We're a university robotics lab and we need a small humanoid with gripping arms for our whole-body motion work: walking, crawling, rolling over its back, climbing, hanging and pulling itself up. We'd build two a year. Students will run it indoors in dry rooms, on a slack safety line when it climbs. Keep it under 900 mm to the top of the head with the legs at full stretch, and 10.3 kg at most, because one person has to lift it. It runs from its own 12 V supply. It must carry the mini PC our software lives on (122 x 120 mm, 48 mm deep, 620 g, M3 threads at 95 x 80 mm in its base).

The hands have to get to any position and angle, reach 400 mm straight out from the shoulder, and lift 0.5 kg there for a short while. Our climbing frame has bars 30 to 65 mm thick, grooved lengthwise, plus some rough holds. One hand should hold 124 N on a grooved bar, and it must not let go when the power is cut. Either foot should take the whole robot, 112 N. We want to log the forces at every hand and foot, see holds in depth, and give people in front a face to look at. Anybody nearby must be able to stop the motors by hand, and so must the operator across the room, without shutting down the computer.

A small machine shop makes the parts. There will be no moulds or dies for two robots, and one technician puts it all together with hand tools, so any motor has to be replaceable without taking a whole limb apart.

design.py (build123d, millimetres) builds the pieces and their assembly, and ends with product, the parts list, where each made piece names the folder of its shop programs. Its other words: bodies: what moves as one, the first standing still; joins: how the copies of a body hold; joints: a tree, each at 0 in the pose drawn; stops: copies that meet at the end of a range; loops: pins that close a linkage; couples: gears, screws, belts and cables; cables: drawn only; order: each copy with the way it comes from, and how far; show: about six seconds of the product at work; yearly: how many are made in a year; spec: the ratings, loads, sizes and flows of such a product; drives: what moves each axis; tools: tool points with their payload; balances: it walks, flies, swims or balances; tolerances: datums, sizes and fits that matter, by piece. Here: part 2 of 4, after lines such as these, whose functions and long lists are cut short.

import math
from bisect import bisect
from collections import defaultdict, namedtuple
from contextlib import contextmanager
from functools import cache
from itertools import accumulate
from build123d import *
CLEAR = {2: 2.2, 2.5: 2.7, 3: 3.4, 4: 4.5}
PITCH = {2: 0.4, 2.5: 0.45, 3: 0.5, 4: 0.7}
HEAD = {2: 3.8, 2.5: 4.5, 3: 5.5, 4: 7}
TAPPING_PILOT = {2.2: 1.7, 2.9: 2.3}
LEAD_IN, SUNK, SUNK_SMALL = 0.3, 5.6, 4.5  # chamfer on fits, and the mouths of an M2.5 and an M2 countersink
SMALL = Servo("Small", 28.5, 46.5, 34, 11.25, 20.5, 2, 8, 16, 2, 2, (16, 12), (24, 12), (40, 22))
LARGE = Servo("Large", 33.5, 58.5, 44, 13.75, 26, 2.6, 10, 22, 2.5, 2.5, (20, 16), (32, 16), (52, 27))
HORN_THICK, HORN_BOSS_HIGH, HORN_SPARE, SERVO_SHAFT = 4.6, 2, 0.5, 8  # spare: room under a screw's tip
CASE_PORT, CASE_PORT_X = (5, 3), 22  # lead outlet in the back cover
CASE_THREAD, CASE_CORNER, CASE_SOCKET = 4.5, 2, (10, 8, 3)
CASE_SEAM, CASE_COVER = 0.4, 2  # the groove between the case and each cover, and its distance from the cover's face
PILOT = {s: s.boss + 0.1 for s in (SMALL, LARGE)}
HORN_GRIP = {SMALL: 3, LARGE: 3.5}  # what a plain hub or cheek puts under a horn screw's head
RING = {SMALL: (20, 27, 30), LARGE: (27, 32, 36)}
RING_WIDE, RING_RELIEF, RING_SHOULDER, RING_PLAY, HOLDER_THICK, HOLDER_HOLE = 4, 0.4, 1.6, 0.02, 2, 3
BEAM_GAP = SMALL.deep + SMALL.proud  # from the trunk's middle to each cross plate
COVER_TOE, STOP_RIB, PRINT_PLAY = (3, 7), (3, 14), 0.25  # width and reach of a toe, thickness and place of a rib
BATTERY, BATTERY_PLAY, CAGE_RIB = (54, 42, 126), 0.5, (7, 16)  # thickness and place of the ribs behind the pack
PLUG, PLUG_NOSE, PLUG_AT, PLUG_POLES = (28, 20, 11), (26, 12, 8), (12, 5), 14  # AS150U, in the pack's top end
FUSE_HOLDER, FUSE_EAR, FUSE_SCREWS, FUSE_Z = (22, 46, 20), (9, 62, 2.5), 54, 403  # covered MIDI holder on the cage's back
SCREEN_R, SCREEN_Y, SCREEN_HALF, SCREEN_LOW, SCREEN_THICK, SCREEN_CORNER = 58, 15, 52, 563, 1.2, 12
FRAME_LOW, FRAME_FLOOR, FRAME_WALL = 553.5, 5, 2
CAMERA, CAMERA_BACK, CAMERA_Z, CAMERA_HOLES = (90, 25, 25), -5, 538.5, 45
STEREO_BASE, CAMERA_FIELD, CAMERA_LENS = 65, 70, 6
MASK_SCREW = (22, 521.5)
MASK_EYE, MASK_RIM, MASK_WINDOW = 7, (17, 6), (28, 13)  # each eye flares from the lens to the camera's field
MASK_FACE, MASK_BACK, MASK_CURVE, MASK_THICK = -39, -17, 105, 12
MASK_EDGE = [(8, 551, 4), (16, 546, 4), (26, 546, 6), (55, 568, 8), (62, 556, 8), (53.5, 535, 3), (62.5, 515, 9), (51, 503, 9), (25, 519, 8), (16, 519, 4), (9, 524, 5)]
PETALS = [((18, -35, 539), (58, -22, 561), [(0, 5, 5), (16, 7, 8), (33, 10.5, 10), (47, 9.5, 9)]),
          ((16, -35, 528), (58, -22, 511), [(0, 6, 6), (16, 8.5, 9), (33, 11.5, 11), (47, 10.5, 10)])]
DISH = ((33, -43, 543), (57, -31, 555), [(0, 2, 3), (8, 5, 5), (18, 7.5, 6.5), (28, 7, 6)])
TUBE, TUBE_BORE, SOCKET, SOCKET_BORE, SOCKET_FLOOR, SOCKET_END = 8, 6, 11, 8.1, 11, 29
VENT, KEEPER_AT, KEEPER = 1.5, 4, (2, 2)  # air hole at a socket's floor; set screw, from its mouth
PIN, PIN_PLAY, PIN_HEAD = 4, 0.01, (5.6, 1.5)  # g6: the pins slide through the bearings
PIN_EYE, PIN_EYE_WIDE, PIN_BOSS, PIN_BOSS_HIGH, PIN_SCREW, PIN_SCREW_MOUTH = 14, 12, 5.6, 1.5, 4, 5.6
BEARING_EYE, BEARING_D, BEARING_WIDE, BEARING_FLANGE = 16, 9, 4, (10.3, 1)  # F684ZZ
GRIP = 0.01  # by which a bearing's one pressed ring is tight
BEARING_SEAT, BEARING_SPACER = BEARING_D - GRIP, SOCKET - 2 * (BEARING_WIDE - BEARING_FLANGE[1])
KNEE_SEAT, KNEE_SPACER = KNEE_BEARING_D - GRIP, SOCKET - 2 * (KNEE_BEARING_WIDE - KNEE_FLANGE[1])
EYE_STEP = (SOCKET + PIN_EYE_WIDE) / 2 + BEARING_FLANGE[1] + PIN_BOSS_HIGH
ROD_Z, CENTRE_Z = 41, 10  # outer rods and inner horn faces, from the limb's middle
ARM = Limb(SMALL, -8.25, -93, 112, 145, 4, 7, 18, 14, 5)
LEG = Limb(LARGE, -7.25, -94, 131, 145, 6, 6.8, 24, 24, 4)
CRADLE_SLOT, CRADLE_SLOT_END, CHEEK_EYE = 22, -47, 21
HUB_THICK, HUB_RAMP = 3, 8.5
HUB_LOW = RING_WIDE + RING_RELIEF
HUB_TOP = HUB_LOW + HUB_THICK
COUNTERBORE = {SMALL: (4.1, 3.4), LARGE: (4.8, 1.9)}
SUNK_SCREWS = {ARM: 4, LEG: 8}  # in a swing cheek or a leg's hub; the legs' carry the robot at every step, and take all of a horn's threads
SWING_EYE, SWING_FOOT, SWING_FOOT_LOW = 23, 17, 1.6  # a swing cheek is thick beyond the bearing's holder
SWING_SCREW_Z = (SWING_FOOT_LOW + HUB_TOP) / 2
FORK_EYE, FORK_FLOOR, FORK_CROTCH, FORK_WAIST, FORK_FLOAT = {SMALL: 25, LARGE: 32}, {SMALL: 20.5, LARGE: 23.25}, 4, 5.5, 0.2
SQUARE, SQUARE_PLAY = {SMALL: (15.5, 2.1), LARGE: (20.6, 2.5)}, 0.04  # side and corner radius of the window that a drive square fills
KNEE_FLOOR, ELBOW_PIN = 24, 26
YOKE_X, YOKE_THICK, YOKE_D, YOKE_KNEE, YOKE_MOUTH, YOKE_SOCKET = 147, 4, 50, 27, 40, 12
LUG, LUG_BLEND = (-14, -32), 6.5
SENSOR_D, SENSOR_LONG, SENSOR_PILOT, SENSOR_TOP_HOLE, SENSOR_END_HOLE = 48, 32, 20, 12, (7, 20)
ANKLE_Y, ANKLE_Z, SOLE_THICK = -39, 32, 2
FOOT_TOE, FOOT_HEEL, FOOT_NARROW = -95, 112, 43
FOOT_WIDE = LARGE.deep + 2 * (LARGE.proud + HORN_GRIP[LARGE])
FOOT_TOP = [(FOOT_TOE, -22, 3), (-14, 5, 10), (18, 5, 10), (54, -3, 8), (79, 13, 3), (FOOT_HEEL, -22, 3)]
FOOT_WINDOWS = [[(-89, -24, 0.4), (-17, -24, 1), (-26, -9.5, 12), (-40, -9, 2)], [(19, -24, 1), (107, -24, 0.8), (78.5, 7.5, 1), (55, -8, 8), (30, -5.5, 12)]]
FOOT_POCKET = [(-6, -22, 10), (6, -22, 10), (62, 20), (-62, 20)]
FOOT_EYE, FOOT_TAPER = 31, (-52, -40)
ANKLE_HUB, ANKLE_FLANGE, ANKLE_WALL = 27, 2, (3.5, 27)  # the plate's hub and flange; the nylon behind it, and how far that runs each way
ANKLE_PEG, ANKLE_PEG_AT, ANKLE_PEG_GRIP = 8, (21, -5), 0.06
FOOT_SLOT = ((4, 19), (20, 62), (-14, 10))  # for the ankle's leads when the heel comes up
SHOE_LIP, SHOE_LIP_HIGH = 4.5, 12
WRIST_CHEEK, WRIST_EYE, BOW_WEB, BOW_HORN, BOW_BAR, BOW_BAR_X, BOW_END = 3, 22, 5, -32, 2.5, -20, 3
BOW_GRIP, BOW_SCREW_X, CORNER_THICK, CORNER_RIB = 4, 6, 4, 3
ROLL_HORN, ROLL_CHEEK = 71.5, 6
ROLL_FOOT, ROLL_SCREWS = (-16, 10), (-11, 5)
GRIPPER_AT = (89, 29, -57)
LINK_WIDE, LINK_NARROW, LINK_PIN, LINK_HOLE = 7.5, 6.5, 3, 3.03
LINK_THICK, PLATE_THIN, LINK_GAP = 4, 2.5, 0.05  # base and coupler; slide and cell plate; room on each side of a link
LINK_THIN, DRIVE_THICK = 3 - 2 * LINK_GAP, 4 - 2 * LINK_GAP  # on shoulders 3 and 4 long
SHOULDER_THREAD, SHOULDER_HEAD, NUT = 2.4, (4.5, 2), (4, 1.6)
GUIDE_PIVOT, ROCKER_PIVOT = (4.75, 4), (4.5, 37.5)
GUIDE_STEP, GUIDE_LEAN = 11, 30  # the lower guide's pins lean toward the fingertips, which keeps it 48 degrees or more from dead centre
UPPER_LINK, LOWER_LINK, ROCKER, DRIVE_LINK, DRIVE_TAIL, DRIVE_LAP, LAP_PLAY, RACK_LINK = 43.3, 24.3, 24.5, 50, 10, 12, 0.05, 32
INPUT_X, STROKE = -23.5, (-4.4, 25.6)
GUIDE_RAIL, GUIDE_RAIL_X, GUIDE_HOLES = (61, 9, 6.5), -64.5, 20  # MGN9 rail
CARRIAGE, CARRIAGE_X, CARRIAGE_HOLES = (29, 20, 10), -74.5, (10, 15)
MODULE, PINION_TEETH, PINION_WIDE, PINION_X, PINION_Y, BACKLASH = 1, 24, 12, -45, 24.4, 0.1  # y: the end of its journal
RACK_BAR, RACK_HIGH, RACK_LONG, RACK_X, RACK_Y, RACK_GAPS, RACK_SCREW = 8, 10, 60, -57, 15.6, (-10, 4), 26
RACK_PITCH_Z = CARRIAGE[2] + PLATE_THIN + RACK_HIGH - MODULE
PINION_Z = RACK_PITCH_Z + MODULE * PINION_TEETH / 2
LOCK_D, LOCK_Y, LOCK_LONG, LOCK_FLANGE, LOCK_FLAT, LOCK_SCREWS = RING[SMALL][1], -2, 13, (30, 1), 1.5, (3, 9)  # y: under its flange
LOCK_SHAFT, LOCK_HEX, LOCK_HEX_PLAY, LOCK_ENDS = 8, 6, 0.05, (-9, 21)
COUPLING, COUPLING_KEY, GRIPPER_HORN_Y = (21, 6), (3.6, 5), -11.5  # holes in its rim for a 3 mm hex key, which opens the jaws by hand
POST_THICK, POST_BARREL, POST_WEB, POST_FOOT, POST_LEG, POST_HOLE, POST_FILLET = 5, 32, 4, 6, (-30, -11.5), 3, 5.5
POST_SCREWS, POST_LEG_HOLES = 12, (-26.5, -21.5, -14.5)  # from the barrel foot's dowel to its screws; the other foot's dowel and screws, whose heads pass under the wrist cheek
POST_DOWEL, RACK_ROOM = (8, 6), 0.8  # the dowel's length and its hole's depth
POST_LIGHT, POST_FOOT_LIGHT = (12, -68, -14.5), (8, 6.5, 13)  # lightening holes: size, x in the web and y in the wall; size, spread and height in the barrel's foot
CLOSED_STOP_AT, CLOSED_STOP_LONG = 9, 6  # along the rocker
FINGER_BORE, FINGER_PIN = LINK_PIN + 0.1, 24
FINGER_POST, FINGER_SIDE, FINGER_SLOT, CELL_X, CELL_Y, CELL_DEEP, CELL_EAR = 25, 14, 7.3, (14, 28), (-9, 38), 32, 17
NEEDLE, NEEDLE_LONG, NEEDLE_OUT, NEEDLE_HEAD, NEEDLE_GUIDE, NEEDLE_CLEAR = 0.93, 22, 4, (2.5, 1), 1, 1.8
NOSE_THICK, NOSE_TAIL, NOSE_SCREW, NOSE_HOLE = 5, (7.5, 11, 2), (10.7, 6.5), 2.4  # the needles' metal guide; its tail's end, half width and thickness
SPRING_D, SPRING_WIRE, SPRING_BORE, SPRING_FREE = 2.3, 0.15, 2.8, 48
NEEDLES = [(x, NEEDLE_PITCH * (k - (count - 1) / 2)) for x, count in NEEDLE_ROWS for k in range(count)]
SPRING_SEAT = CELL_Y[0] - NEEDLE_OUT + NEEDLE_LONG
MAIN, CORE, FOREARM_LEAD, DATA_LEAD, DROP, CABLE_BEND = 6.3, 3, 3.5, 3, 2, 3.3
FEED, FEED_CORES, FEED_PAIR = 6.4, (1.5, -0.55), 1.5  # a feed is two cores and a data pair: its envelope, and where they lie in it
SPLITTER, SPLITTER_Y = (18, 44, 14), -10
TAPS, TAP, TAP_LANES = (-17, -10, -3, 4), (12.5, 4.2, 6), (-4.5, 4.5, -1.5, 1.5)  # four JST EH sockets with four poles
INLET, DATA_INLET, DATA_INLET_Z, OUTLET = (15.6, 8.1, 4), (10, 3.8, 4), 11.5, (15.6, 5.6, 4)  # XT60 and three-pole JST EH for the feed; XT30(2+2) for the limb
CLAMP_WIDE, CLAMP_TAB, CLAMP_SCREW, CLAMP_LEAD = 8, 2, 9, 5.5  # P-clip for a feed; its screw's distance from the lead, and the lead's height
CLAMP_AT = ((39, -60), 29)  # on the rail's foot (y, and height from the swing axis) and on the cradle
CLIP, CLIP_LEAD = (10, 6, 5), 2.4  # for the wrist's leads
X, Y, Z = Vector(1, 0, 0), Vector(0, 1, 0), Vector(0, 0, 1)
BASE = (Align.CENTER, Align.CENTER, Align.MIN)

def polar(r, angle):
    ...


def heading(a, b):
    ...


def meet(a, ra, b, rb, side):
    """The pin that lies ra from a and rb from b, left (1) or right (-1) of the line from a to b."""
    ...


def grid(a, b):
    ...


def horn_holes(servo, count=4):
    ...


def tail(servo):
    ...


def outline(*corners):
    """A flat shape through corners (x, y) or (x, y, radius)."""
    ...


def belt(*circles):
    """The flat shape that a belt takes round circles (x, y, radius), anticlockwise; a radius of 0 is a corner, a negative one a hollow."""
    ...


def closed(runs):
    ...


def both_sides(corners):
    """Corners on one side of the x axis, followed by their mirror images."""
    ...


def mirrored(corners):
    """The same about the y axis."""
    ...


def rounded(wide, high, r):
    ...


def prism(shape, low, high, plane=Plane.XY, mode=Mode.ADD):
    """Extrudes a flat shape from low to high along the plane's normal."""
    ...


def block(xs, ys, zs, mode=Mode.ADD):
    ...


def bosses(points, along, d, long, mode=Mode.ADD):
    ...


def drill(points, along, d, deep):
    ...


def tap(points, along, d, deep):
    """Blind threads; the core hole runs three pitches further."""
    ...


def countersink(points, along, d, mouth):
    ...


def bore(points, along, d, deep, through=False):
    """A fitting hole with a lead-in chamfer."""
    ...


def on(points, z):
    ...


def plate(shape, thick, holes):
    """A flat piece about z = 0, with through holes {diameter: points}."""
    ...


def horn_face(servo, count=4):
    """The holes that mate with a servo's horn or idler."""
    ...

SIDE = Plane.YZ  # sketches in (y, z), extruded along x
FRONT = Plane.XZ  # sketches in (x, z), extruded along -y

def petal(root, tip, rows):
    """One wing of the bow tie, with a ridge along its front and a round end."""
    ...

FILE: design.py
def make_mask():
    """The bow tie in front of the depth camera."""
    petals, dish = [petal(*p) for p in PETALS], petal(*DISH)
    petals += [p.mirror(Plane.YZ) for p in petals]
    front, (wide, _, high), axis = CAMERA_BACK - CAMERA[1], CAMERA, [(0, MASK_FACE + MASK_CURVE, 490)]
    face, eyes = Plane((0, 0, CAMERA_Z), x_dir=X, z_dir=-Y), [(side * STEREO_BASE / 2, front, CAMERA_Z) for side in (-1, 1)]
    with BuildPart() as mask:
        bosses(axis, Z, 2 * MASK_CURVE, 90)
        drill(axis, Z, 2 * (MASK_CURVE - MASK_THICK), 90)
        prism(outline(*mirrored(MASK_EDGE)), 0, 60, FRONT, Mode.INTERSECT)
        fillet(max(mask.faces(), key=lambda f: f.area).edges(), 2.5)
        prism(outline(*mirrored([(17, CAMERA_Z - 11, 2), (17, CAMERA_Z + 7, 3), (7, CAMERA_Z + 11.5, 6)])), -front, 45, FRONT)
        fillet(mask.faces().sort_by(Axis.Y)[0].edges(), 1.8)
        for p in petals:
            add(p)
        for hollow in (dish, dish.mirror(Plane.YZ)):
            add(hollow, mode=Mode.SUBTRACT)
        bosses(eyes, -Y, *MASK_RIM)
        posts = [(side * MASK_SCREW[0], CAMERA_BACK, MASK_SCREW[1]) for side in (-1, 1)]
        bosses(posts, -Y, 7, 25)
        drill(posts, -Y, TAPPING_PILOT[2.9], 10)
        prism(belt((high / 2 - wide / 2, 0, high / 2 + 0.4), (wide / 2 - high / 2, 0, high / 2 + 0.4)), 0, 0.4 - front, face, Mode.SUBTRACT)
        drill([(0, SCREEN_Y, FRAME_LOW - 0.4)], Z, 2 * SCREEN_R + 3, 30)
        block((-70, 70), (MASK_BACK, 0), (CAMERA_Z - 5, 570), Mode.SUBTRACT)
        prism(rounded(*MASK_WINDOW, 1), 0, 60, face, Mode.SUBTRACT)
        with Locations(*(Plane(p, z_dir=-Y) for p in eyes)):
            Cone(MASK_EYE / 2, MASK_EYE / 2 + 20 * math.tan(math.radians(CAMERA_FIELD / 2)), 20, align=BASE, mode=Mode.SUBTRACT)
    return mask.part


# ---------------------------------------------------------------- limb linkages


def cradle_holes(limb):
    """Screws into the ends of the four linkage servos, (across the limb, y)."""
    s = limb.servo
    middle = CENTRE_Z + s.proud + s.deep / 2
    return [(side * middle + b, y + a) for side in (-1, 1) for y in (limb.front_y, limb.front_y + s.wide) for a, b in grid(*s.end_holes)]


def cheek_screws(limb):
    return (-limb.strip / 4, limb.strip / 4)


def cradle(limb):
    """Two prongs under the linkage servos, and a strip that spans the swing servos; a narrow strip has an ear for the feed's clamp."""
    s, strip, slot, waist = limb.servo, limb.strip / 2, CRADLE_SLOT / 2, -BEAM_GAP - HOLDER_THICK
    wide, front = max(x for x, _ in cradle_holes(limb)) + 5, limb.front_y - s.wide / 2 + 2
    half = [(slot, CRADLE_SLOT_END, 5), (slot, front, 2), (wide, front, 3), (wide, CRADLE_SLOT_END - 1, 6), (strip + 12, waist, 6), (strip, waist, 1), (strip, BEAM_GAP + HUB_TOP, 1)]
    ear = [(x, CLAMP_AT[1] + end * 4.5, 2) for x, end in ((strip, -1), (CLAMP_SCREW + 4, -1), (CLAMP_SCREW + 4, 1), (strip, 1))] * (strip < CLAMP_SCREW)
    with BuildPart() as base:
        plate(outline(*half[:-1], *ear, *mirrored(half)[len(half) - 1:]), limb.plate,
              {3: [(CLAMP_SCREW, CLAMP_AT[1])], CLEAR[2.5]: cradle_holes(limb) + [(x, end * (BEAM_GAP + SWING_SCREW_Z)) for x in cheek_screws(limb) for end in (-1, 1)]})
    return base.part


def make_shoulder_plate():
    return cradle(ARM)


def make_hip_plate():
    return cradle(LEG)


def journal(servo):
    """Stands on a horn (z = 0); the support bearing is pressed on up to its shoulder."""
    with BuildPart() as seat:
        bosses([(0, 0, 0)], Z, RING[servo][0] + GRIP, RING_WIDE)
        chamfer(seat.edges().group_by(Axis.Z)[0], LEAD_IN)
        bosses([(0, 0, RING_WIDE)], Z, RING[servo][0] + RING_SHOULDER, RING_RELIEF)
    return seat.part


def sunk_horn_holes(servo, limb):
    for d, points in horn_face(servo, SUNK_SCREWS[limb]).items():
        drill(on(points, 0), Z, d, HUB_TOP)
    drill(on(horn_holes(servo, SUNK_SCREWS[limb]), HUB_TOP), -Z, *COUNTERBORE[servo])


def swing_cheek(limb):
    """Runs in a support bearing on a swing servo's horn (z = 0), and is tapped in its foot for the cradle."""
    long, half, seat = limb.crank_x + tail(limb.servo), limb.strip / 2, journal(SMALL)
    with BuildPart() as cheek:
        prism(belt((0, 0, SWING_EYE / 2), (long - 4, -half, 0), (long, -half, 0), (long, half, 0), (long - 4, half, 0)), SWING_FOOT_LOW, HUB_TOP)
        block((-SWING_EYE, SWING_FOOT), (-SWING_EYE, SWING_EYE), (0, HUB_LOW), Mode.SUBTRACT)
        add(seat)
        sunk_horn_holes(SMALL, limb)
        tap([(long, y, SWING_SCREW_Z) for y in cheek_screws(limb)], -X, 2.5, 7)
    return cheek.part


def make_shoulder_cheek():
    return swing_cheek(ARM)


def make_hip_cheek():
    return swing_cheek(LEG)


def eye(d, neck):
    """A round eye that tapers to a socket's width at x = neck."""
    return belt((0, 0, d / 2), (neck, -SOCKET / 2, 0), (neck, SOCKET / 2, 0))


def tube_socket(floor, end, z=0):
    """A round socket along x; the tube is bonded into it."""
    bosses([(floor - 2, 0, z)], X, SOCKET, end - floor + 2)
    bore([(end, 0, z)], -X, SOCKET_BORE, end - floor)


def end_socket(floor, z=0):
    """A rod end's socket. Air and spare epoxy leave by the vent, and a set screw keeps the end clocked on its tube while the epoxy sets."""
    mouth = floor + SOCKET_END - SOCKET_FLOOR
    tube_socket(floor, mouth, z)
    drill([(floor + VENT, 0, z)], -Z, VENT, SOCKET / 2)
    drill([(mouth - KEEPER_AT, 0, z)], -Z, KEEPER[0], SOCKET / 2)


def pin_seat():
    """The pin's hole through an eye, and its set screw's."""
    drill([(0, 0, -PIN_EYE_WIDE / 2)], Z, PIN, PIN_EYE_WIDE + PIN_BOSS_HIGH)
    countersink([(0, 0, -PIN_EYE_WIDE / 2)], Z, PIN, PIN + 2 * LEAD_IN)
    drill([(-PIN_EYE / 2, 0, 0)], X, 3, PIN_EYE / 2)
    countersink([(-PIN_EYE / 2, 0, 0)], X, 3, PIN_SCREW_MOUTH)


def make_pin_end():
    """Grips a pivot pin with a set screw; the boss bears on the bearing's inner ring."""
    with BuildPart() as end:
        prism(eye(PIN_EYE, SOCKET_FLOOR - 2), -PIN_EYE_WIDE / 2, PIN_EYE_WIDE / 2)
        bosses([(0, 0, PIN_EYE_WIDE / 2)], Z, PIN_BOSS, PIN_BOSS_HIGH)
        end_socket(SOCKET_FLOOR)
        pin_seat()
    return end.part


def make_knee_end():
    """A pin end that is cranked inward, from the wide hip block to the leg's rods."""
    out, half = knee_crank(), PIN_EYE_WIDE / 2
    neck = KNEE_FLOOR - 2
    with BuildPart() as end:
        prism(outline((-PIN_EYE, half), (9, half, 4), (neck - 2, SOCKET / 2 - out, 3.5), (neck, SOCKET / 2 - out), (neck, -SOCKET / 2 - out), (neck - 3, -SOCKET / 2 - out, 4), (PIN_EYE / 2, -half, 4), (-PIN_EYE, -half)), -PIN_EYE, PIN_EYE, FRONT)
        prism(eye(PIN_EYE, neck), -2 * SOCKET, SOCKET, mode=Mode.INTERSECT)
        bosses([(0, 0, half)], Z, PIN_BOSS, PIN_BOSS_HIGH)
        end_socket(KNEE_FLOOR, -out)
        pin_seat()
    return end.part


def bearing_end(seat):
    with BuildPart() as end:
        prism(eye(BEARING_EYE, SOCKET_FLOOR - 2), -SOCKET / 2, SOCKET / 2)
        end_socket(SOCKET_FLOOR)
        bore([(0, 0, -SOCKET / 2)], Z, seat, SOCKET, True)
    return end.part


def make_bearing_end():
    return bearing_end(BEARING_SEAT)


def make_shank_end():
    """The bearing end of a leg's outer rod, bored for the rear knee's bearings."""
    return bearing_end(KNEE_SEAT)


def hub_horn_z(limb):
    return CENTRE_Z + 2 * limb.servo.proud + limb.servo.deep


def hub_tube_z(limb):
    return hub_horn_z(limb) + limb.hub_z


def knee_crank():
    return hub_tube_z(LEG) - ROD_Z - EYE_STEP


def make_arm_hub():
    """Outer crank hub; z = 0 lies on the horn."""
    top, neck = ARM.hub_z + SOCKET / 2, ARM.hub_floor - 2
    with BuildPart() as hub:
        prism(eye(CHEEK_EYE, neck), 0, HUB_THICK)
        prism(outline((HUB_RAMP, 0), (neck, 0), (neck, top), (neck - 2, top, 2), (HUB_RAMP, HUB_THICK + 3)), -SOCKET / 2, SOCKET / 2, FRONT)
        tube_socket(ARM.hub_floor, ARM.hub_floor + SOCKET_END - SOCKET_FLOOR, ARM.hub_z)
        for d, points in horn_face(SMALL, 8).items():
            drill(on([p for p in points if p[0] < HUB_RAMP - 1], 0), Z, d, HUB_THICK)
    return hub.part


def make_leg_hub():
    """Outer crank hub with a journal for the support bearing; z = 0 lies on the horn."""
    (ring_bore, _, holder), neck, seat = RING[LARGE], LEG.hub_floor - 2, journal(LARGE)
    with BuildPart() as hub:
        add(seat)
        prism(eye(ring_bore + RING_SHOULDER, neck), HUB_LOW, HUB_TOP)
        block((ring_bore / 2 + 2, neck), (-SOCKET / 2, SOCKET / 2), (HUB_LOW, LEG.hub_z + SOCKET / 2))
        block((holder / 2 + 1.5, neck), (-SOCKET / 2, SOCKET / 2), (LEG.hub_z - SOCKET / 2, HUB_TOP))
        tube_socket(LEG.hub_floor, LEG.hub_floor + SOCKET_END - SOCKET_FLOOR, LEG.hub_z)
        sunk_horn_holes(LARGE, LEG)
    return hub.part


def holder_screws(s):
    return [(s.long / 2 - s.head + s.corners[0] / 2, side * s.corners[1] / 2) for side in (-1, 1)]


def bearing_holder(s):
    """Takes the side load off a servo's shaft; z = 0 lies on the case. It floats on its screws until the hub has centred it."""
    (_, ring_d, outside), high, half = RING[s], s.proud + RING_WIDE, s.wide / 2
    with BuildPart() as holder:
        prism(outline((0, -half), (tail(s) - 0.2, -half, 2), (tail(s) - 0.2, half, 2), (0, half)), 0, HOLDER_THICK)
        bosses([(0, 0, 0)], Z, outside, high)
        drill([(0, 0, 0)], Z, ring_d - 2, high)
        bore([(0, 0, high)], -Z, ring_d + RING_PLAY, RING_WIDE)
        drill(on(holder_screws(s), 0), Z, HOLDER_HOLE, HOLDER_THICK)
    return holder.part


def make_bearing_holder():
    return bearing_holder(LARGE)


def make_small_holder():
    return bearing_holder(SMALL)


def fork(s):
    """The centre crank's Y, between two horns at z = -CENTRE_Z and CENTRE_Z. Its lower cheek is screwed to one, through the window of the upper cheek,
    which the other's drive square then fills: either servo comes off sideways."""
    r, floor, grip, half = FORK_EYE[s] / 2, FORK_FLOOR[s], HORN_GRIP[s], SOCKET / 2
    neck, top, gap = floor + 3, CENTRE_Z - FORK_FLOAT, CENTRE_Z - grip
    with BuildPart() as crank:
        prism(belt((0, 0, r), *both_sides([(floor - 2, -half - FORK_WAIST, -FORK_WAIST), (neck, -half, 0)])), -CENTRE_Z, top)
        prism(outline((-r, -CENTRE_Z), (r + 1, -CENTRE_Z, 6), (neck, -half), (neck, half), (r + 1, top, 6), (-r, top)), -r, r, FRONT, Mode.INTERSECT)
        prism(belt((r + FORK_CROTCH - gap, 0, gap), (-r - 1, gap, 0), (-r - 1, -gap, 0)), -r, r, FRONT, Mode.SUBTRACT)
        tube_socket(floor, floor + SOCKET_END - SOCKET_FLOOR)
        drill([(0, 0, -CENTRE_Z)], Z, PILOT[s], 2 * CENTRE_Z)
        drill(on(horn_holes(s), -CENTRE_Z), Z, CLEAR[s.thread], grip)
        prism(rounded(SQUARE[s][0], *SQUARE[s]), gap, top, mode=Mode.SUBTRACT)
    return crank.part


def make_arm_fork():
    return fork(SMALL)


def make_leg_fork():
    return fork(LARGE)


def drive_square(s):
    """Centred on a horn's boss (z = 0) and screwed to it; its flanks turn the fork, and centre the servo before that is screwed down."""
    side, corner = SQUARE[s][0] - SQUARE_PLAY, SQUARE[s][1] - SQUARE_PLAY / 2
    with BuildPart() as square:
        prism(rounded(side, side, corner), 0, HORN_GRIP[s])
        chamfer(square.edges().group_by(Axis.Z)[-1], LEAD_IN)
        for d, points in horn_face(s).items():
            drill(on(points, 0), Z, d, HORN_GRIP[s])
    return square.part


def make_small_square():
    return drive_square(SMALL)


def make_large_square():
    return drive_square(LARGE)


def make_yoke():
    """Joins the outer rods and carries the force sensor on x = 0; the lug takes the inner rods' pin."""
    half, socket_foot, root = YOKE_SOCKET / 2, -YOKE_MOUTH + SOCKET_END - SOCKET_FLOOR + 2, -16
    horn = [(0, YOKE_KNEE, 6), (socket_foot + 6, ROD_Z - 4.5, 4), (socket_foot + 3, ROD_Z + half, 3), (socket_foot, ROD_Z + half), (socket_foot, ROD_Z - half), (socket_foot + 3, ROD_Z - half, 4.5), (-YOKE_THICK, YOKE_KNEE - 2, 5)]
    with BuildPart() as yoke:
        bosses([(0, 0, 0)], -X, YOKE_D, YOKE_THICK)
        prism(outline(*both_sides(horn)), -half, half, FRONT)
        prism(belt((*LUG, BEARING_EYE / 2), (-3, -1 - YOKE_D / 2, 3), (0, root, 0), (-YOKE_THICK, root, 0), (-YOKE_THICK - LUG_BLEND, root, -LUG_BLEND)), -SOCKET / 2, SOCKET / 2)
        sockets = [(-YOKE_MOUTH, 0, side * ROD_Z) for side in (-1, 1)]
        bosses(sockets, X, YOKE_SOCKET, socket_foot + YOKE_MOUTH)
        bore(sockets, X, SOCKET_BORE, SOCKET_END - SOCKET_FLOOR)
        bore([(*LUG, -SOCKET / 2)], Z, BEARING_SEAT, SOCKET, True)
        bore([(0, 0, 0)], -X, SENSOR_PILOT + 0.1, YOKE_THICK)
        drill([(0, y, z) for y, z in grid(2 * SENSOR_TOP_HOLE, 2 * SENSOR_TOP_HOLE)], -X, CLEAR[3], YOKE_THICK)
    return yoke.part


def sensor_end_holes():
    """(Along the servo's width, along its depth)."""
    return grid(2 * SENSOR_END_HOLE[1], 2 * SENSOR_END_HOLE[0])


def make_wrist_adapter():
    """Between sensor (z = 0) and servo; x lies along the servo's width."""
    with BuildPart() as adapter:
        bosses([(0, 0, 0)], Z, SENSOR_D, ARM.adapter)
        drill(on(grid(*SMALL.end_holes) + sensor_end_holes(), 0), Z, CLEAR[2.5], ARM.adapter)
        countersink(on(grid(*SMALL.end_holes), 0), Z, CLEAR[2.5], SUNK)
        countersink(on(sensor_end_holes(), ARM.adapter), -Z, CLEAR[2.5], SUNK)
    return adapter.part


def make_ankle_shoe():
    """Between sensor (z = 0) and ankle servo, which it holds between two lips."""
    inside = LARGE.deep / 2 + 0.1
    with BuildPart() as shoe:
        prism(belt((-18, -9, 6), (-10, -inside - SHOE_LIP + 2, 2), (10, -inside - SHOE_LIP + 2, 2), (18, -9, 6), (18, 9, 6), (10, inside + SHOE_LIP - 2, 2), (-10, inside + SHOE_LIP - 2, 2), (-18, 9, 6)), 0, LEG.adapter)
        for side in (-1, 1):
            block((-10, 10), (side * inside, side * (inside + SHOE_LIP)), (0, LEG.adapter + SHOE_LIP_HIGH))
        drill(on(grid(*LARGE.end_holes) + sensor_end_holes(), 0), Z, CLEAR[2.5], LEG.adapter)
        countersink(on(grid(*LARGE.end_holes), 0), Z, CLEAR[2.5], SUNK)
    return shoe.part


def foot_plan():
    narrow, wide = FOOT_NARROW / 2, FOOT_WIDE / 2
    half = [(narrow, FOOT_TOE, 2), (narrow, FOOT_TAPER[0], 10), (wide, FOOT_TAPER[1], 10), (wide, FOOT_HEEL, 2)]
    return outline(*mirrored(half))


ANKLE_PEGS = mirrored([ANKLE_PEG_AT])


def ankle_outline(spare=0):
    eye_circle, (right, left) = (0, 0, FOOT_EYE / 2 + spare), [(*p, ANKLE_PEG / 2 + 1 + spare) for p in ANKLE_PEGS]
    return belt(eye_circle, left, eye_circle, right)


def make_foot():
    """Origin on the ankle axis: an open truss, with a wall on each side into which an ankle plate is let."""
    sole, wide, channel = SOLE_THICK - ANKLE_Z, FOOT_WIDE / 2, ANKLE_HUB / 2 + PRINT_PLAY
    seat, (wall, reach) = wide - ANKLE_FLANGE, ANKLE_WALL
    with BuildPart() as pocket:
        prism(outline(*FOOT_POCKET), HORN_GRIP[LARGE] - wide, wide - HORN_GRIP[LARGE], SIDE)
        for side in (-1, 1):
            block((side * (seat - wall), side * wide), (-reach, reach), (sole, FOOT_EYE), Mode.SUBTRACT)
    with BuildPart() as foot:
        prism(outline((FOOT_TOE, sole), (FOOT_HEEL, sole), *reversed(FOOT_TOP)), -wide, wide, SIDE)
        prism(foot_plan(), sole, FOOT_EYE, mode=Mode.INTERSECT)
        for window in FOOT_WINDOWS:
            prism(outline(*window), -wide, wide, SIDE, Mode.SUBTRACT)
        add(pocket.part, mode=Mode.SUBTRACT)
        block(*FOOT_SLOT, Mode.SUBTRACT)
        prism(belt((0, 0, channel), (channel, FOOT_EYE, 0), (-channel, FOOT_EYE, 0)), -wide, wide, SIDE, Mode.SUBTRACT)
        for side in (-1, 1):
            prism(ankle_outline(PRINT_PLAY), *sorted((side * seat, side * wide)), SIDE, Mode.SUBTRACT)
            drill([(side * seat, y, z) for y, z in ANKLE_PEGS], -X * side, ANKLE_PEG, wall)
    return foot.part


def make_ankle_plate():
    """Screwed metal to metal on the ankle's horn or idler (z = 0). Its two pegs pass the torque to the foot: 300 N each, 11 MPa on the nylon, with the robot's weight on a toe."""
    top = HORN_GRIP[LARGE]
    seat = top - ANKLE_FLANGE
    with BuildPart() as cheek:
        prism(ankle_outline(), seat, top)
        bosses([(0, 0, 0)], Z, ANKLE_HUB, seat)
        bosses(on(ANKLE_PEGS, seat), -Z, ANKLE_PEG + ANKLE_PEG_GRIP, ANKLE_WALL[0])
        chamfer(cheek.edges().group_by(Axis.Z)[0], LEAD_IN)
        for d, points in horn_face(LARGE, 8).items():
            drill(on(points, 0), Z, d, top)
    return cheek.part


def make_sole():
    with BuildPart() as sole:
        prism(foot_plan(), 0, SOLE_THICK)
    return sole.part


# ---------------------------------------------------------------- wrist


def make_wrist_cheek():
    """From the first wrist servo's horn to the bow's web; its screws lie flush, since the wrist's lead slides over it."""
    web = -BOW_HORN
    screws = [(web - BOW_WEB / 2, y) for y in (-BOW_SCREW_X, BOW_SCREW_X)]
    with BuildPart() as cheek:
        plate(belt((0, 0, WRIST_EYE / 2), (web, 1.5 - CHEEK_EYE / 2, 1.5), (web, CHEEK_EYE / 2 - 1.5, 1.5)), WRIST_CHEEK, {**horn_face(SMALL, 8), CLEAR[2.5]: screws})
        countersink(on(screws, WRIST_CHEEK / 2), -Z, CLEAR[2.5], SUNK)
        countersink(on(horn_holes(SMALL), WRIST_CHEEK / 2), -Z, CLEAR[2], SUNK_SMALL)
    return cheek.part


BOW_HOLES = [tuple(polar(SMALL.pcd / 2, angle))[:2] for angle in (90, 135, 225, 270)]  # four of the horn's eight that lie clear of the web's slot


def make_wrist_bow():
    """Holds the second wrist servo by horn and idler; z = 0 is the horn's face."""
    half, far, eye, slot = SMALL.deep / 2 + SMALL.proud, -SMALL.deep - 2 * SMALL.proud, CHEEK_EYE / 2, PILOT[SMALL] / 2
    with BuildPart() as bow:
        block((BOW_BAR_X, eye), (-half, half), (0, BOW_WEB))
        block((BOW_BAR_X, BOW_BAR_X + BOW_BAR), (-eye, eye), (far, 0))
        block((BOW_BAR_X, eye), (-eye, eye), (far - BOW_END, far))
        for side in (-1, 1):
            block((BOW_BAR_X, -eye), (side * eye, side * half), (0, BOW_WEB), Mode.SUBTRACT)
            tap([(x, side * half, BOW_WEB / 2) for x in (-BOW_SCREW_X, BOW_SCREW_X)], -Y * side, 2.5, 7)
        block((-slot, eye), (-slot, slot), (0, BOW_WEB), Mode.SUBTRACT)
        drill(on(horn_holes(SMALL), far - BOW_END), Z, CLEAR[2], BOW_END)
        countersink(on(horn_holes(SMALL), far - BOW_END), Z, CLEAR[2], SUNK_SMALL)  # the wrist's lead slides over these screws
        drill(on(BOW_HOLES, 0), Z, CLEAR[2], BOW_WEB)
        drill(on(BOW_HOLES, BOW_WEB), -Z, COUNTERBORE[SMALL][0], BOW_WEB - BOW_GRIP)
    return bow.part


def corner_holes():
    """Screws into the second and the third wrist servo, from the corner between their ends."""
    second, third = BOW_HORN - SMALL.proud - SMALL.deep / 2 + tail(SMALL), ROLL_HORN - SMALL.proud - SMALL.deep / 2 - tail(SMALL)
    return [(0, y, second + z) for y, z in grid(*SMALL.end_holes)], [(third + x, y, 0) for y, x in grid(*SMALL.end_holes)]

def make_wrist_corner():
    """Joins the ends of the second and third wrist servo at a right angle."""
    leg, half, t = SMALL.deep - 1.25, SMALL.wide / 2 - 1, CORNER_THICK
    with BuildPart() as corner:
        prism(outline((0, 0), (0, -leg), (t, -leg), (t, -t, 2.6), (leg, -t), (leg, 0)), -half, half, FRONT)
        prism(outline((1, -1), (1, -leg), (t, -leg), (10, -10, 22), (leg, -t), (leg, -1)), -CORNER_RIB / 2, CORNER_RIB / 2, FRONT)
        drill(corner_holes()[0], X, CLEAR[2.5], t)
        drill(corner_holes()[1], -Z, CLEAR[2.5], t)
    return corner.part


def make_roll_cheek():
    """Stands on the third wrist servo's horn or idler, and is tapped in its foot for the gripper's base."""
    long, (left, right) = GRIPPER_AT[1] - LINK_THICK, ROLL_FOOT
    with BuildPart() as cheek:
        plate(belt((0, 0, WRIST_EYE / 2), (long - 4, left, 0), (long, left, 0), (long, right, 0), (long - 4, right, 0)), ROLL_CHEEK, horn_face(SMALL))
        for side in (-1, 1):  # either face may lie outward
            countersink(on(horn_holes(SMALL), side * ROLL_CHEEK / 2), -Z * side, CLEAR[2], SUNK_SMALL)
        tap([(long, y, 0) for y in ROLL_SCREWS], -X, 2.5, 7)
    return cheek.part


# ---------------------------------------------------------------- gripper


def roll_cheeks():
    """Where the middles of the two roll cheeks lie along the hand."""
    return ROLL_HORN + ROLL_CHEEK / 2, ROLL_HORN - SMALL.deep - 2 * SMALL.proud - ROLL_CHEEK / 2


POST_X = PINION_X - tail(SMALL) - POST_THICK / 2
GRIPPER_SERVO_Y = GRIPPER_HORN_Y - SMALL.proud - SMALL.deep / 2
POST_INSIDE, POST_LOW, POST_WINDOW = PINION_Y - RING_WIDE, PINION_Z - POST_BARREL / 2, RACK_PITCH_Z + MODULE + RACK_ROOM
POST_DOWELS = [(PINION_X, POST_INSIDE + POST_FOOT / 2), (POST_X, POST_LEG_HOLES[0])]
POST_THREADS = [(PINION_X + end * POST_SCREWS, POST_DOWELS[0][1]) for end in (-1, 1)] + [(POST_X, y) for y in POST_LEG_HOLES[1:]]
BASE_SCREWS = [(x - GRIPPER_AT[0], GRIPPER_AT[2] - z) for x in roll_cheeks() for z in ROLL_SCREWS]
BASE_WINDOWS = [[(-52, -60), (-21, -60), (-21, -42), (-36, -24), (-52, -24)], [(-78, -24), (-62, -24), (-62, -8), (-78, -8)], [(-55, 8), (-35, 8), (-35, 19), (-55, 19)],
                [(-53, -17), (-40, -17), (-38, -8), (-53, -8)]]
GUIDE_OUT = polar(GUIDE_STEP, 90 - GUIDE_LEAN)
GUIDE_SCREWS = [(GUIDE_RAIL_X + k * GUIDE_HOLES, 0) for k in (-1, 0, 1)]


def closed_stop():
    """Where a pin meets each rocker at the end of the stroke, so that the closed gripper can't sway and serves as a front foot."""
    pivot = Vector(ROCKER_PIVOT)
    aim = heading(pivot, meet(Vector(INPUT_X + STROKE[0], 0), DRIVE_LINK, pivot, ROCKER, -1))
    return tuple(pivot + polar(CLOSED_STOP_AT, aim) + polar((LINK_NARROW + LINK_HOLE) / 2, aim - 90))[:2]


def make_gripper_base():
    """A cross bar for the pivots, a stem for the guide rail, a wing for the servo post, and a lobe that the roll cheeks hold."""
    (x, y), near, far, wing_y = ROCKER_PIVOT, PINION_X - POST_BARREL / 2, PINION_X + POST_BARREL / 2, POST_INSIDE + POST_FOOT + 1
    with BuildPart() as base:
        plate(outline((9.5, -6, 3), (9.5, 6, 3), (x + 4, y + 4, 3.8), (x - 4, y + 4, 3.8), (-9, 6, 4), (far, 6, 7), (far, wing_y, 2), (near, wing_y, 2), (near, 10, 3), (-96, 10, 2), (-96, -10, 2), (-88, -10, 1), (-88, -30, 2),
                      (-62, -30, 2), (-62, -66, 3), (-11, -66, 3), (-11, -40, 3), (-33, -14, 4), (-22, -6, 6), (-9, -6, 4), (x - 4, -y - 4, 3.8), (x + 4, -y - 4, 3.8)), LINK_THICK,
              {2: [*grid(2 * GUIDE_PIVOT[0], 2 * GUIDE_PIVOT[1]), (x, y), (x, -y)], 5: [(INPUT_X, 0)], CLEAR[4]: GUIDE_SCREWS, LINK_HOLE: both_sides([closed_stop()]) + POST_DOWELS,
               CLEAR[2.5]: BASE_SCREWS + POST_THREADS})
        for window in BASE_WINDOWS:
            prism(outline(*((*p, 4) for p in window)), -LINK_THICK, LINK_THICK, mode=Mode.SUBTRACT)
    return base.part


def link(long, wide, first, second):
    """A bar with a running hole or an M2 thread at each end."""
    with BuildPart() as bar:
        with BuildSketch(), Locations((long / 2, 0)):
            SlotCenterToCenter(long, wide)
        extrude(amount=LINK_THIN / 2, both=True)
        for x, d in ((0, first), (long, second)):
            drill([(x, 0, -LINK_THIN / 2)], Z, d, LINK_THIN)
    return bar.part


def make_upper_link():
    return link(UPPER_LINK, LINK_WIDE, LINK_HOLE, LINK_HOLE)


def make_lower_link():
    return link(LOWER_LINK, LINK_NARROW, LINK_HOLE, LINK_HOLE)


def make_rocker():
    return link(ROCKER, LINK_NARROW, LINK_HOLE, 2)


def make_rack_link():
    return link(RACK_LINK, LINK_WIDE, 2, 2)


def make_drive_link():
    """Half-lapped at the input pin, where it crosses its twin."""
    long = DRIVE_LINK + DRIVE_TAIL
    with BuildPart() as bar:
        with BuildSketch(), Locations((long / 2, 0)):
            SlotCenterToCenter(long, LINK_WIDE)
        extrude(amount=DRIVE_THICK / 2, both=True)
        block((-LINK_WIDE, DRIVE_LAP), (-LINK_WIDE, LINK_WIDE), (-LAP_PLAY, DRIVE_THICK), Mode.SUBTRACT)
        drill([(x, 0, -DRIVE_THICK / 2) for x in (0, DRIVE_LINK, long)], Z, LINK_HOLE, DRIVE_THICK)
    return bar.part


def make_coupler():
    """The corner piece between a finger's two parallelograms."""
    pins = [(0, 0), tuple(GUIDE_OUT)[:2], (-2 * GUIDE_PIVOT[0], 0)]
    with BuildPart() as coupler:
        plate(belt(*((*p, LINK_WIDE / 2) for p in pins)), LINK_THICK, {LINK_HOLE: pins[:1], 2: pins[1:]})
    return coupler.part


def make_finger():
    """Origin on the drive link's pin, y outward: a forked post and the spine cell, whose nose is the needle guide."""
    (near, far), (face, back), post, room = CELL_X, CELL_Y, FINGER_POST / 2, LINK_WIDE / 2 + 0.6
    seat = face + NOSE_THICK
    with BuildPart() as finger:
        prism(outline((-4, -4, 3), (near + 1, -7.5), (near + 1, FINGER_SIDE), (-4, FINGER_SIDE, 3)), -post, post)
        prism(outline((near, face, 1), (far, face, 1.5), (far, back), (near, back)), -CELL_DEEP / 2, CELL_DEEP / 2)
        prism(outline((-5, face), (room, face), (room, 0), (GUIDE_OUT.X + room, GUIDE_OUT.Y - 2), (GUIDE_OUT.X + room, FINGER_SIDE), (-5, FINGER_SIDE)), -FINGER_SLOT / 2, FINGER_SLOT / 2, mode=Mode.SUBTRACT)
        for side in (-1, 1):
            bosses([((near + far) / 2, back, side * CELL_EAR)], -Y, 6, 9)
            drill([((near + far) / 2, back, side * CELL_EAR)], -Y, TAPPING_PILOT[2.2], 8)
        drill([-Z * post, GUIDE_OUT - Z * post], Z, FINGER_BORE, FINGER_POST)
        block((NOSE_TAIL[0] - PRINT_PLAY, far), (face, seat), (-CELL_DEEP, CELL_DEEP), Mode.SUBTRACT)
        drill([(x, seat, z) for x, z in both_sides([NOSE_SCREW])], Y, TAPPING_PILOT[2.2], 9)
        drill([(x, seat, z) for x, z in NEEDLES], Y, NEEDLE_CLEAR, back - seat)
        drill([(x, SPRING_SEAT, z) for x, z in NEEDLES], Y, SPRING_BORE, back - SPRING_SEAT)
    return finger.part


def make_needle_guide():
    """The needles slide and bear in its drilled holes, and nowhere on the nylon; z = 0 lies on the finger, and x is the finger's."""
    (near, far), (end, half, thick) = CELL_X, NOSE_TAIL
    with BuildPart() as guide:
        prism(outline(*both_sides([(end, half, 2), (near, CELL_DEEP / 2, 2), (far, CELL_DEEP / 2, 1.5)])), 0, NOSE_THICK)
        block((end, near), (-CELL_DEEP, CELL_DEEP), (thick, NOSE_THICK), Mode.SUBTRACT)
        drill(on(NEEDLES, 0), Z, NEEDLE_GUIDE, NOSE_THICK)
        drill(on(both_sides([NOSE_SCREW]), 0), Z, NOSE_HOLE, thick)
    return guide.part


def make_cell_plate():
    """Backs the needles' springs."""
    half, ear = (CELL_X[1] - CELL_X[0]) / 2, CELL_EAR + 3.5
    with BuildPart() as back:
        plate(outline(*both_sides([(-half, CELL_DEEP / 2, 2), (-3, ear, 3), (3, ear, 3), (half, CELL_DEEP / 2, 2)])), PLATE_THIN, {2.5: [(0, -CELL_EAR), (0, CELL_EAR)]})
    return back.part


SLIDE_PIN_X = INPUT_X - RACK_LINK


def make_slide():
    """Joins carriage, rack and rack link."""
    edge, (near, far) = RACK_Y + RACK_BAR / 2, (RACK_X - RACK_LONG / 2, RACK_X + RACK_LONG / 2)
    with BuildPart() as slide:
        plate(outline((near, -10.5, 2), (SLIDE_PIN_X - 8, -10.5, 4), (SLIDE_PIN_X + 6, -4, 4), (SLIDE_PIN_X + 10, edge - RACK_BAR - 1, 4), (far, edge - RACK_BAR - 1, 1), (far, edge, 1), (near, edge, 1)), PLATE_THIN,
              {CLEAR[3]: [(CARRIAGE_X + x, y) for x, y in grid(*CARRIAGE_HOLES)], LINK_HOLE: [(SLIDE_PIN_X, 0)], CLEAR[2]: [(RACK_X + end * RACK_SCREW, RACK_Y) for end in (-1, 1)]})
    return slide.part


def servo_post():
    """Holds lock and pinion bearing in one bore, and the servo by its end; two dowels 63 apart take the rack's thrust. Axes as the gripper's."""
    r, outside, top = POST_BARREL / 2, POST_INSIDE + POST_FOOT, PINION_Z + POST_BARREL / 2
    near, far, back, face = PINION_X - r, PINION_X + r, POST_X - POST_THICK / 2, POST_X + POST_THICK / 2
    end, web = GRIPPER_SERVO_Y - SMALL.end_holes[1] / 2 - 4, LOCK_Y + POST_WEB
    with BuildPart() as post:
        prism(belt((PINION_X, PINION_Z, r), (near, POST_LOW, 0), (far, POST_LOW, 0)), -outside, -LOCK_Y, FRONT)
        prism(outline((back, end), (face, end), (face, LOCK_Y, POST_FILLET), (PINION_X, LOCK_Y), (PINION_X, web), (back, web, POST_FILLET)), POST_LOW, top)
        block((near, far), (POST_INSIDE, outside), (0, POST_LOW))
        block((back, face), POST_LEG, (0, POST_LOW))
        block((near, far), (RACK_Y - RACK_BAR / 2 - RACK_ROOM, POST_INSIDE), (0, POST_WINDOW), Mode.SUBTRACT)
        bore([(PINION_X, outside, PINION_Z)], -Y, LOCK_D + RING_PLAY, outside - LOCK_Y)
        drill([(PINION_X, LOCK_Y + y, top) for y in LOCK_SCREWS], -Z, 3, r)
        drill([(back, GRIPPER_SERVO_Y + y, PINION_Z + z) for z, y in grid(*SMALL.end_holes)], X, POST_HOLE, POST_THICK)
        drill([(back, y, PINION_Z) for y in (GRIPPER_SERVO_Y, POST_LIGHT[2])], X, POST_LIGHT[0], POST_THICK)
        drill([(POST_LIGHT[1], LOCK_Y, PINION_Z)], Y, POST_LIGHT[0], POST_WEB)
        drill([(PINION_X + end * POST_FOOT_LIGHT[1], POST_INSIDE, POST_FOOT_LIGHT[2]) for end in (-1, 1)], Y, POST_FOOT_LIGHT[0], POST_FOOT)
        drill(on(POST_DOWELS, 0), Z, LINK_HOLE, POST_DOWEL[1])
        tap(on(POST_THREADS, 0), Z, 2.5, 7)
    return post.part


def make_servo_post():
    return servo_post()


def make_right_servo_post():
    with BuildPart() as post:
        add(servo_post())
        mirror(about=Plane.XZ, mode=Mode.REPLACE)
    return post.part


def make_horn_coupling():
    """From the gripper servo's horn (z = 0) to the lock's hexagon."""
    d, thick = COUPLING
    with BuildPart() as coupling:
        bosses([(0, 0, 0)], Z, d, thick)
        drill([(0, 0, 0)], Z, PILOT[SMALL], HORN_BOSS_HIGH + 0.2)
        hex_socket(LOCK_HEX + LOCK_HEX_PLAY, thick, thick)
        drill(on(horn_holes(SMALL), 0), Z, CLEAR[2], thick)
        for way in (X, Y, -X, -Y):
            drill([way * (d / 2) + Z * (thick / 2)], -way, *COUPLING_KEY)
    return coupling.part


RACK_GAP_X = [PINION_X - RACK_X + k * math.pi * MODULE for k in range(RACK_GAPS[0], RACK_GAPS[1])]


def make_rack():
    """Module 1; z = 0 is its underside."""
    pitch_z, flank = RACK_HIGH - MODULE, math.tan(math.radians(20))
    half = (math.pi * MODULE / 2 + BACKLASH) / 2
    with BuildPart() as rack:
        Box(RACK_LONG, RACK_BAR, RACK_HIGH, align=BASE)
        for x in RACK_GAP_X:
            prism(outline(*((x + side * (half + rise * flank), pitch_z + rise) for side, rise in [(-1, MODULE), (-1, -1.25 * MODULE), (1, -1.25 * MODULE), (1, MODULE)])), -RACK_BAR, RACK_BAR, FRONT, Mode.SUBTRACT)
        tap([(end * RACK_SCREW, 0, 0) for end in (-1, 1)], Z, 2, 6.5)
    return rack.part


def make_pinion():
    """Involute teeth of 20 degrees, one of them on x, over a journal for the support bearing, whose end is z = 0; the lock's hexagon drives it."""
    pitch_r = MODULE * PINION_TEETH / 2
    base_r, root_r, tip_r = pitch_r * math.cos(math.radians(20)), pitch_r - 1.25 * MODULE, pitch_r + MODULE

    def half_tooth(r):
        roll = lambda radius: math.tan(a := math.acos(min(1, base_r / radius))) - a
        return math.degrees((math.pi * MODULE / 2 - BACKLASH) / (2 * pitch_r) + roll(pitch_r) - roll(r))
    runs = []
    for k in range(PINION_TEETH):
        at = lambda r, side: polar(r, 360 * k / PINION_TEETH + side * half_tooth(r))
        runs += [[at(root_r, -1)], [at(r, -1) for r in (base_r, pitch_r, tip_r)], [at(r, 1) for r in (tip_r, pitch_r, base_r)], [at(root_r, 1)]]
    seat = journal(SMALL)
    with BuildPart() as pinion:
        add(seat)
        prism(closed(runs), HUB_LOW, PINION_WIDE)
        hex_socket(LOCK_HEX + LOCK_HEX_PLAY, PINION_WIDE, PINION_WIDE)
    return pinion.part


# ---------------------------------------------------------------- bought parts


def female(d, points, along, deep):
    return [{"male": False, "d": d, "pitch": PITCH[d], "from": list(p), "to": list(Vector(p) + along * deep)} for p in points]


def case_holes(s):
    """M2.5 threads in a servo's end and face."""
    end = [(tail(s), y, z - s.proud - s.deep / 2) for y, z in grid(*s.end_holes)]
    return [(end, -X), (on(holder_screws(s), -s.proud), -Z)]


def servo_case(s):
    """Origin on the horn's face, z along the shaft, x toward the far end."""
    top, bottom, half, middle = -s.proud, -s.proud - s.deep, s.wide / 2, s.long / 2 - s.head
    with BuildPart() as case:
        block((-s.head, tail(s)), (-half, half), (bottom, top))
        chamfer(case.edges().filter_by(Axis.Z), CASE_CORNER)
        for z in (top - CASE_COVER, bottom + CASE_COVER):
            for side in (-1, 1):
                block((-s.head, tail(s)), (side * half, side * (half - CASE_SEAM)), (z - CASE_SEAM / 2, z + CASE_SEAM / 2), Mode.SUBTRACT)
        drill([(0, 0, top)], -Z, s.horn + 0.4, HORN_THICK - s.proud + 0.1)
        drill([(0, 0, bottom)], Z, SERVO_SHAFT + 0.1, s.deep)
        drill([(0, 0, bottom)], Z, s.horn + 0.4, HORN_THICK - s.proud + 0.1)
        for points, along in case_holes(s):
            drill(points, along, 2.5, CASE_THREAD + 0.7)
        drill([(CASE_PORT_X, 0, bottom)], Z, *CASE_PORT)
        corners = [(middle + x, y) for x, y in grid(*s.corners)]
        drill(on(corners[:2], top), -Z, 3, 1.5)
        drill(on(corners, bottom), Z, 3, 1.5)
        for side in (-1, 1):
            drill([(middle + 4 + x, side * half, top - s.deep / 2 + z) for x, z in grid(*s.side_holes)], -Y * side, 2.1, 2)
            block((middle - CASE_SOCKET[0] / 2, middle + CASE_SOCKET[0] / 2), (side * half, side * (half - CASE_SOCKET[2])), (bottom + 3, bottom + 3 + CASE_SOCKET[1]), Mode.SUBTRACT)
    return case.part


def servo_output(s, idler):
    """Horn and shaft; at the back, an idler or the cap that stands in its place."""
    back = -s.deep - 2 * s.proud
    with BuildPart() as output:
        bosses([(0, 0, 0)], -Z, s.horn, HORN_THICK)
        bosses([(0, 0, 0)], Z, s.boss, HORN_BOSS_HIGH)
        bosses([(0, 0, 0)], -Z, SERVO_SHAFT, -back - HORN_THICK)
        bosses([(0, 0, back + HORN_THICK)], -Z, s.horn, HORN_THICK if idler else HORN_THICK - s.proud - 0.3)
        drill(on(horn_holes(s, 8), 0), -Z, s.thread, s.reach + HORN_SPARE)
        if idler:
            drill(on(horn_holes(s), back), Z, s.thread, s.reach + HORN_SPARE)
    return output.part


def output_threads(s, idler):
    deep = s.reach + HORN_SPARE
    return female(s.thread, on(horn_holes(s, 8), 0), -Z, deep) + (female(s.thread, on(horn_holes(s), -s.deep - 2 * s.proud), Z, deep) if idler else [])


SENSOR_TOP = [(0, y, z) for y, z in grid(2 * SENSOR_TOP_HOLE, 2 * SENSOR_TOP_HOLE)]
SENSOR_END = [(SENSOR_LONG, *p) for a, b in sensor_end_holes() for p in ((a, b), (b, a))]


def make_force_sensor():
    """Along x from its mounting face; the lead leaves at the back."""
    with BuildPart() as sensor:
        bosses([(0, 0, 0)], X, SENSOR_D, SENSOR_LONG)
        chamfer(sensor.edges().filter_by(GeomType.CIRCLE), 0.6)
        bosses([(0, 0, 0)], -X, SENSOR_PILOT, 1.5)
        bosses([(10, SENSOR_D / 2 - 2, 0)], Y, 7, 6)
        drill(SENSOR_TOP, X, 3, 6)
        drill(SENSOR_END, -X, 2.5, 6)
    return sensor.part


def ring(bore_d, outer_d, low, high, flange=None):
    with BuildPart() as part:
        bosses([(0, 0, low)], Z, outer_d, high - low)
        if flange:
            bosses([(0, 0, high)], -Z, *flange)
        drill([(0, 0, low)], Z, bore_d, high - low)
    return part.part


def support_ring(s, outer):
    inside, outside, _ = RING[s]
    middle = (inside + outside) / 2
    return ring(middle + 0.05, outside, 0, RING_WIDE) if outer else ring(inside, middle - 0.05, 0, RING_WIDE)


def make_tube(long):
    with BuildPart() as tube:
        bosses([(0, 0, 0)], X, TUBE, long)
        drill([(0, 0, 0)], X, TUBE_BORE, long)
    return tube.part


def hexagon(flats):
    return outline(*(tuple(polar(flats / math.sqrt(3), 60 * k))[:2] for k in range(6)))


def hex_socket(flats, top, deep):
    prism(hexagon(flats), top - deep, top, mode=Mode.SUBTRACT)


def make_screw(kind, d, long):
    """Origin in the face that bears on the work, shank toward -z."""
    flats = {2: 1.5, 2.5: 2, 3: 2.5, 4: 3}.get(d, 2)
    with BuildPart() as screw:
        bosses([(0, 0, 0)], -Z, d, long)
        top = 0
        if kind == "ISO4762":
            bosses([(0, 0, 0)], Z, HEAD[d], top := d)
            chamfer(screw.edges().group_by(Axis.Z)[-1], d / 10)
        elif kind == "ISO10642":
            Cone(d / 2, 1.12 * d, 0.62 * d, align=(Align.CENTER, Align.CENTER, Align.MAX))
        elif kind in ("ISO7380", "TAPPING"):
            bosses([(0, 0, 0)], Z, 1.9 * d, top := d * (0.55 if kind == "ISO7380" else 0.83))
            chamfer(screw.edges().group_by(Axis.Z)[-1], 0.4 * d)
        hex_socket(flats if kind == "ISO4762" else 0.55 * d, top, 0.4 * d)
    return screw.part


def make_shoulder_screw(long):
    """Origin where the shoulder seats; M2 thread toward -z."""
    with BuildPart() as screw:
        bosses([(0, 0, 0)], -Z, 2, SHOULDER_THREAD)
        bosses([(0, 0, 0)], Z, LINK_PIN, long)
        bosses([(0, 0, long)], Z, *SHOULDER_HEAD)
        hex_socket(1.5, long + SHOULDER_HEAD[1], 1.2)
    return screw.part


def make_nut():
    with BuildPart() as nut:
        prism(hexagon(NUT[0]), 0, NUT[1])
        drill([(0, 0, 0)], Z, 2, NUT[1])
    return nut.part


def make_lock_case():
    """Along z from under its flange; the set screws bear on its flat, which faces x."""
    with BuildPart() as case:
        bosses([(0, 0, 0)], Z, LOCK_D, LOCK_LONG)
        chamfer(case.edges().group_by(Axis.Z)[-1], 2 * LEAD_IN)
        block((LOCK_D / 2 - LOCK_FLAT, LOCK_D), (-LOCK_D, LOCK_D), (0, LOCK_LONG), Mode.SUBTRACT)
        bosses([(0, 0, 0)], -Z, *LOCK_FLANGE)
        drill([(0, 0, -LOCK_FLANGE[1])], Z, LOCK_SHAFT + 0.1, LOCK_LONG + LOCK_FLANGE[1])
    return case.part


def make_lock_shaft():
    """Input and output, drawn as one; origin as the case's. The pinion stops on its shoulder."""
    with BuildPart() as shaft:
        prism(hexagon(LOCK_HEX), *(y - LOCK_Y for y in LOCK_ENDS))
        bosses([(0, 0, -LOCK_FLANGE[1])], Z, LOCK_SHAFT, PINION_Y - PINION_WIDE - LOCK_Y + LOCK_FLANGE[1])
    return shaft.part


def make_dowel(d, long, head=None):
    with BuildPart() as dowel:
        bosses([(0, 0, 0)], Z, d, long)
        chamfer(dowel.edges().filter_by(GeomType.CIRCLE).sort_by(Axis.Z)[bool(head):], d / 10)
        if head:
            bosses([(0, 0, 0)], -Z, *head)
    return dowel.part


def make_needle():
    """Origin under its head, point toward -z."""
    with BuildPart() as needle:
        bosses([(0, 0, 0)], Z, *NEEDLE_HEAD)
        bosses([(0, 0, 0)], -Z, NEEDLE, NEEDLE_LONG - 2)
        with Locations((0, 0, -NEEDLE_LONG)):
            Cone(0.1, NEEDLE / 2, 2, align=BASE)
    return needle.part


def make_guide_rail():
    long, wide, high = GUIDE_RAIL
    with BuildPart() as rail:
        Box(long, wide, high, align=BASE)
        with Locations((0, -wide / 2, high - 2), (0, wide / 2, high - 2)):
            Box(long, 1.6, 1.5, mode=Mode.SUBTRACT)
        drill([(x - GUIDE_RAIL_X, 0, 0) for x, _ in GUIDE_SCREWS], Z, 4, 5)
    return rail.part


def make_carriage():
    long, wide, top = CARRIAGE
    with BuildPart() as carriage:
        block((-long / 2, long / 2), (-wide / 2, wide / 2), (2, top))
        block((-long / 2, long / 2), (-GUIDE_RAIL[1] / 2 - 0.04, GUIDE_RAIL[1] / 2 + 0.04), (0, GUIDE_RAIL[2] + 0.04), Mode.SUBTRACT)
        with Locations((0, -GUIDE_RAIL[1] / 2, GUIDE_RAIL[2] - 2), (0, GUIDE_RAIL[1] / 2, GUIDE_RAIL[2] - 2)):
            Box(long, 1.5, 1.42)
        drill(on(grid(*CARRIAGE_HOLES), top), -Z, 3, 3)
    return carriage.part


def make_box(size, r):
    """A cased unit standing on z = 0."""
    with BuildPart() as unit:
        Box(*size, align=BASE)
        fillet(unit.edges().filter_by(Axis.Z), r)
    return unit.part


def make_battery():
    """Stands on z = 0; the socket is in its top end."""
    with BuildPart() as battery:
        Box(*BATTERY, align=BASE)
        fillet(battery.edges().filter_by(Axis.Z), 4)
        with Locations((*PLUG_AT, BATTERY[2] - PLUG_NOSE[2])):
            Box(*PLUG_NOSE, align=BASE, mode=Mode.SUBTRACT)
    return battery.part


def make_battery_plug():
    """Right-angled, and pulled out by hand to switch off; z = 0 lies on the pack."""
    with BuildPart() as plug:
        Box(*PLUG, align=BASE)
        fillet(plug.edges().filter_by(Axis.Z), 2)
        with Locations((0, 0, -PLUG_NOSE[2])):
            Box(*PLUG_NOSE, align=BASE)
    return plug.part


def make_fuse_holder():
    """Stands on z = 0 by two ears; its cover shuts in the fuse and both lugs, and a lead enters each end."""
    _, long, high = FUSE_HOLDER
    with BuildPart() as holder:
        add(make_box(FUSE_HOLDER, 3))
        prism(rounded(*FUSE_EAR[:2], 3), 0, FUSE_EAR[2])
        for end in (-1, 1):
            drill([(0, end * FUSE_SCREWS / 2, 0)], Z, CLEAR[3], FUSE_EAR[2])
            drill([(0, end * long / 2, high / 2)], -Y * end, MAIN + 0.3, OUTLET[2])
    return holder.part


def make_bus_splitter():
    """Stands on z = 0; the feed's power and data sockets are at +y, the limb's outlet is at -y, and four taps are on top."""
    _, long, high = SPLITTER
    with BuildPart() as splitter:
        Box(*SPLITTER, align=BASE)
        for size, end, z in ((INLET, 1, CLAMP_LEAD + FEED_CORES[1]), (DATA_INLET, 1, DATA_INLET_Z), (OUTLET, -1, CLAMP_LEAD)):
            with Locations(Plane((0, end * long / 2, z), x_dir=X, z_dir=-Y * end)):
                Box(*size, align=BASE, mode=Mode.SUBTRACT)
        with Locations(*((0, y, high - TAP[2]) for y in TAPS)):
            Box(*TAP, align=BASE, mode=Mode.SUBTRACT)
    return splitter.part


def make_feed_clamp():
    """Stands on z = 0; the feed runs along y, and the screw's tab lies toward x."""
    with BuildPart() as clamp:
        prism(belt((0, CLAMP_LEAD, FEED / 2 + 1.3), (-2, 0, 0), (FEED / 2, 0, 0)), -CLAMP_WIDE / 2, CLAMP_WIDE / 2, FRONT)
        prism(belt((CLAMP_SCREW, 0, CLAMP_WIDE / 2), (0, CLAMP_WIDE / 2, 0), (0, -CLAMP_WIDE / 2, 0)), 0, CLAMP_TAB)
        drill([(0, -CLAMP_WIDE / 2, CLAMP_LEAD)], Y, FEED, CLAMP_WIDE)
        drill([(CLAMP_SCREW, 0, 0)], Z, CLEAR[3], CLAMP_TAB)
    return clamp.part


def make_cable_clip():
    """Stands on z = 0; the lead runs along y."""
    wide, long, high = CLIP
    with BuildPart() as clip:
        prism(belt((wide / 2, 0, 0), (0, CLIP_LEAD + 0.3, high - CLIP_LEAD - 0.3), (-wide / 2, 0, 0)), -long / 2, long / 2, FRONT)
        drill([(0, -long / 2, CLIP_LEAD)], Y, DATA_LEAD + 0.2, long)
    return clip.part
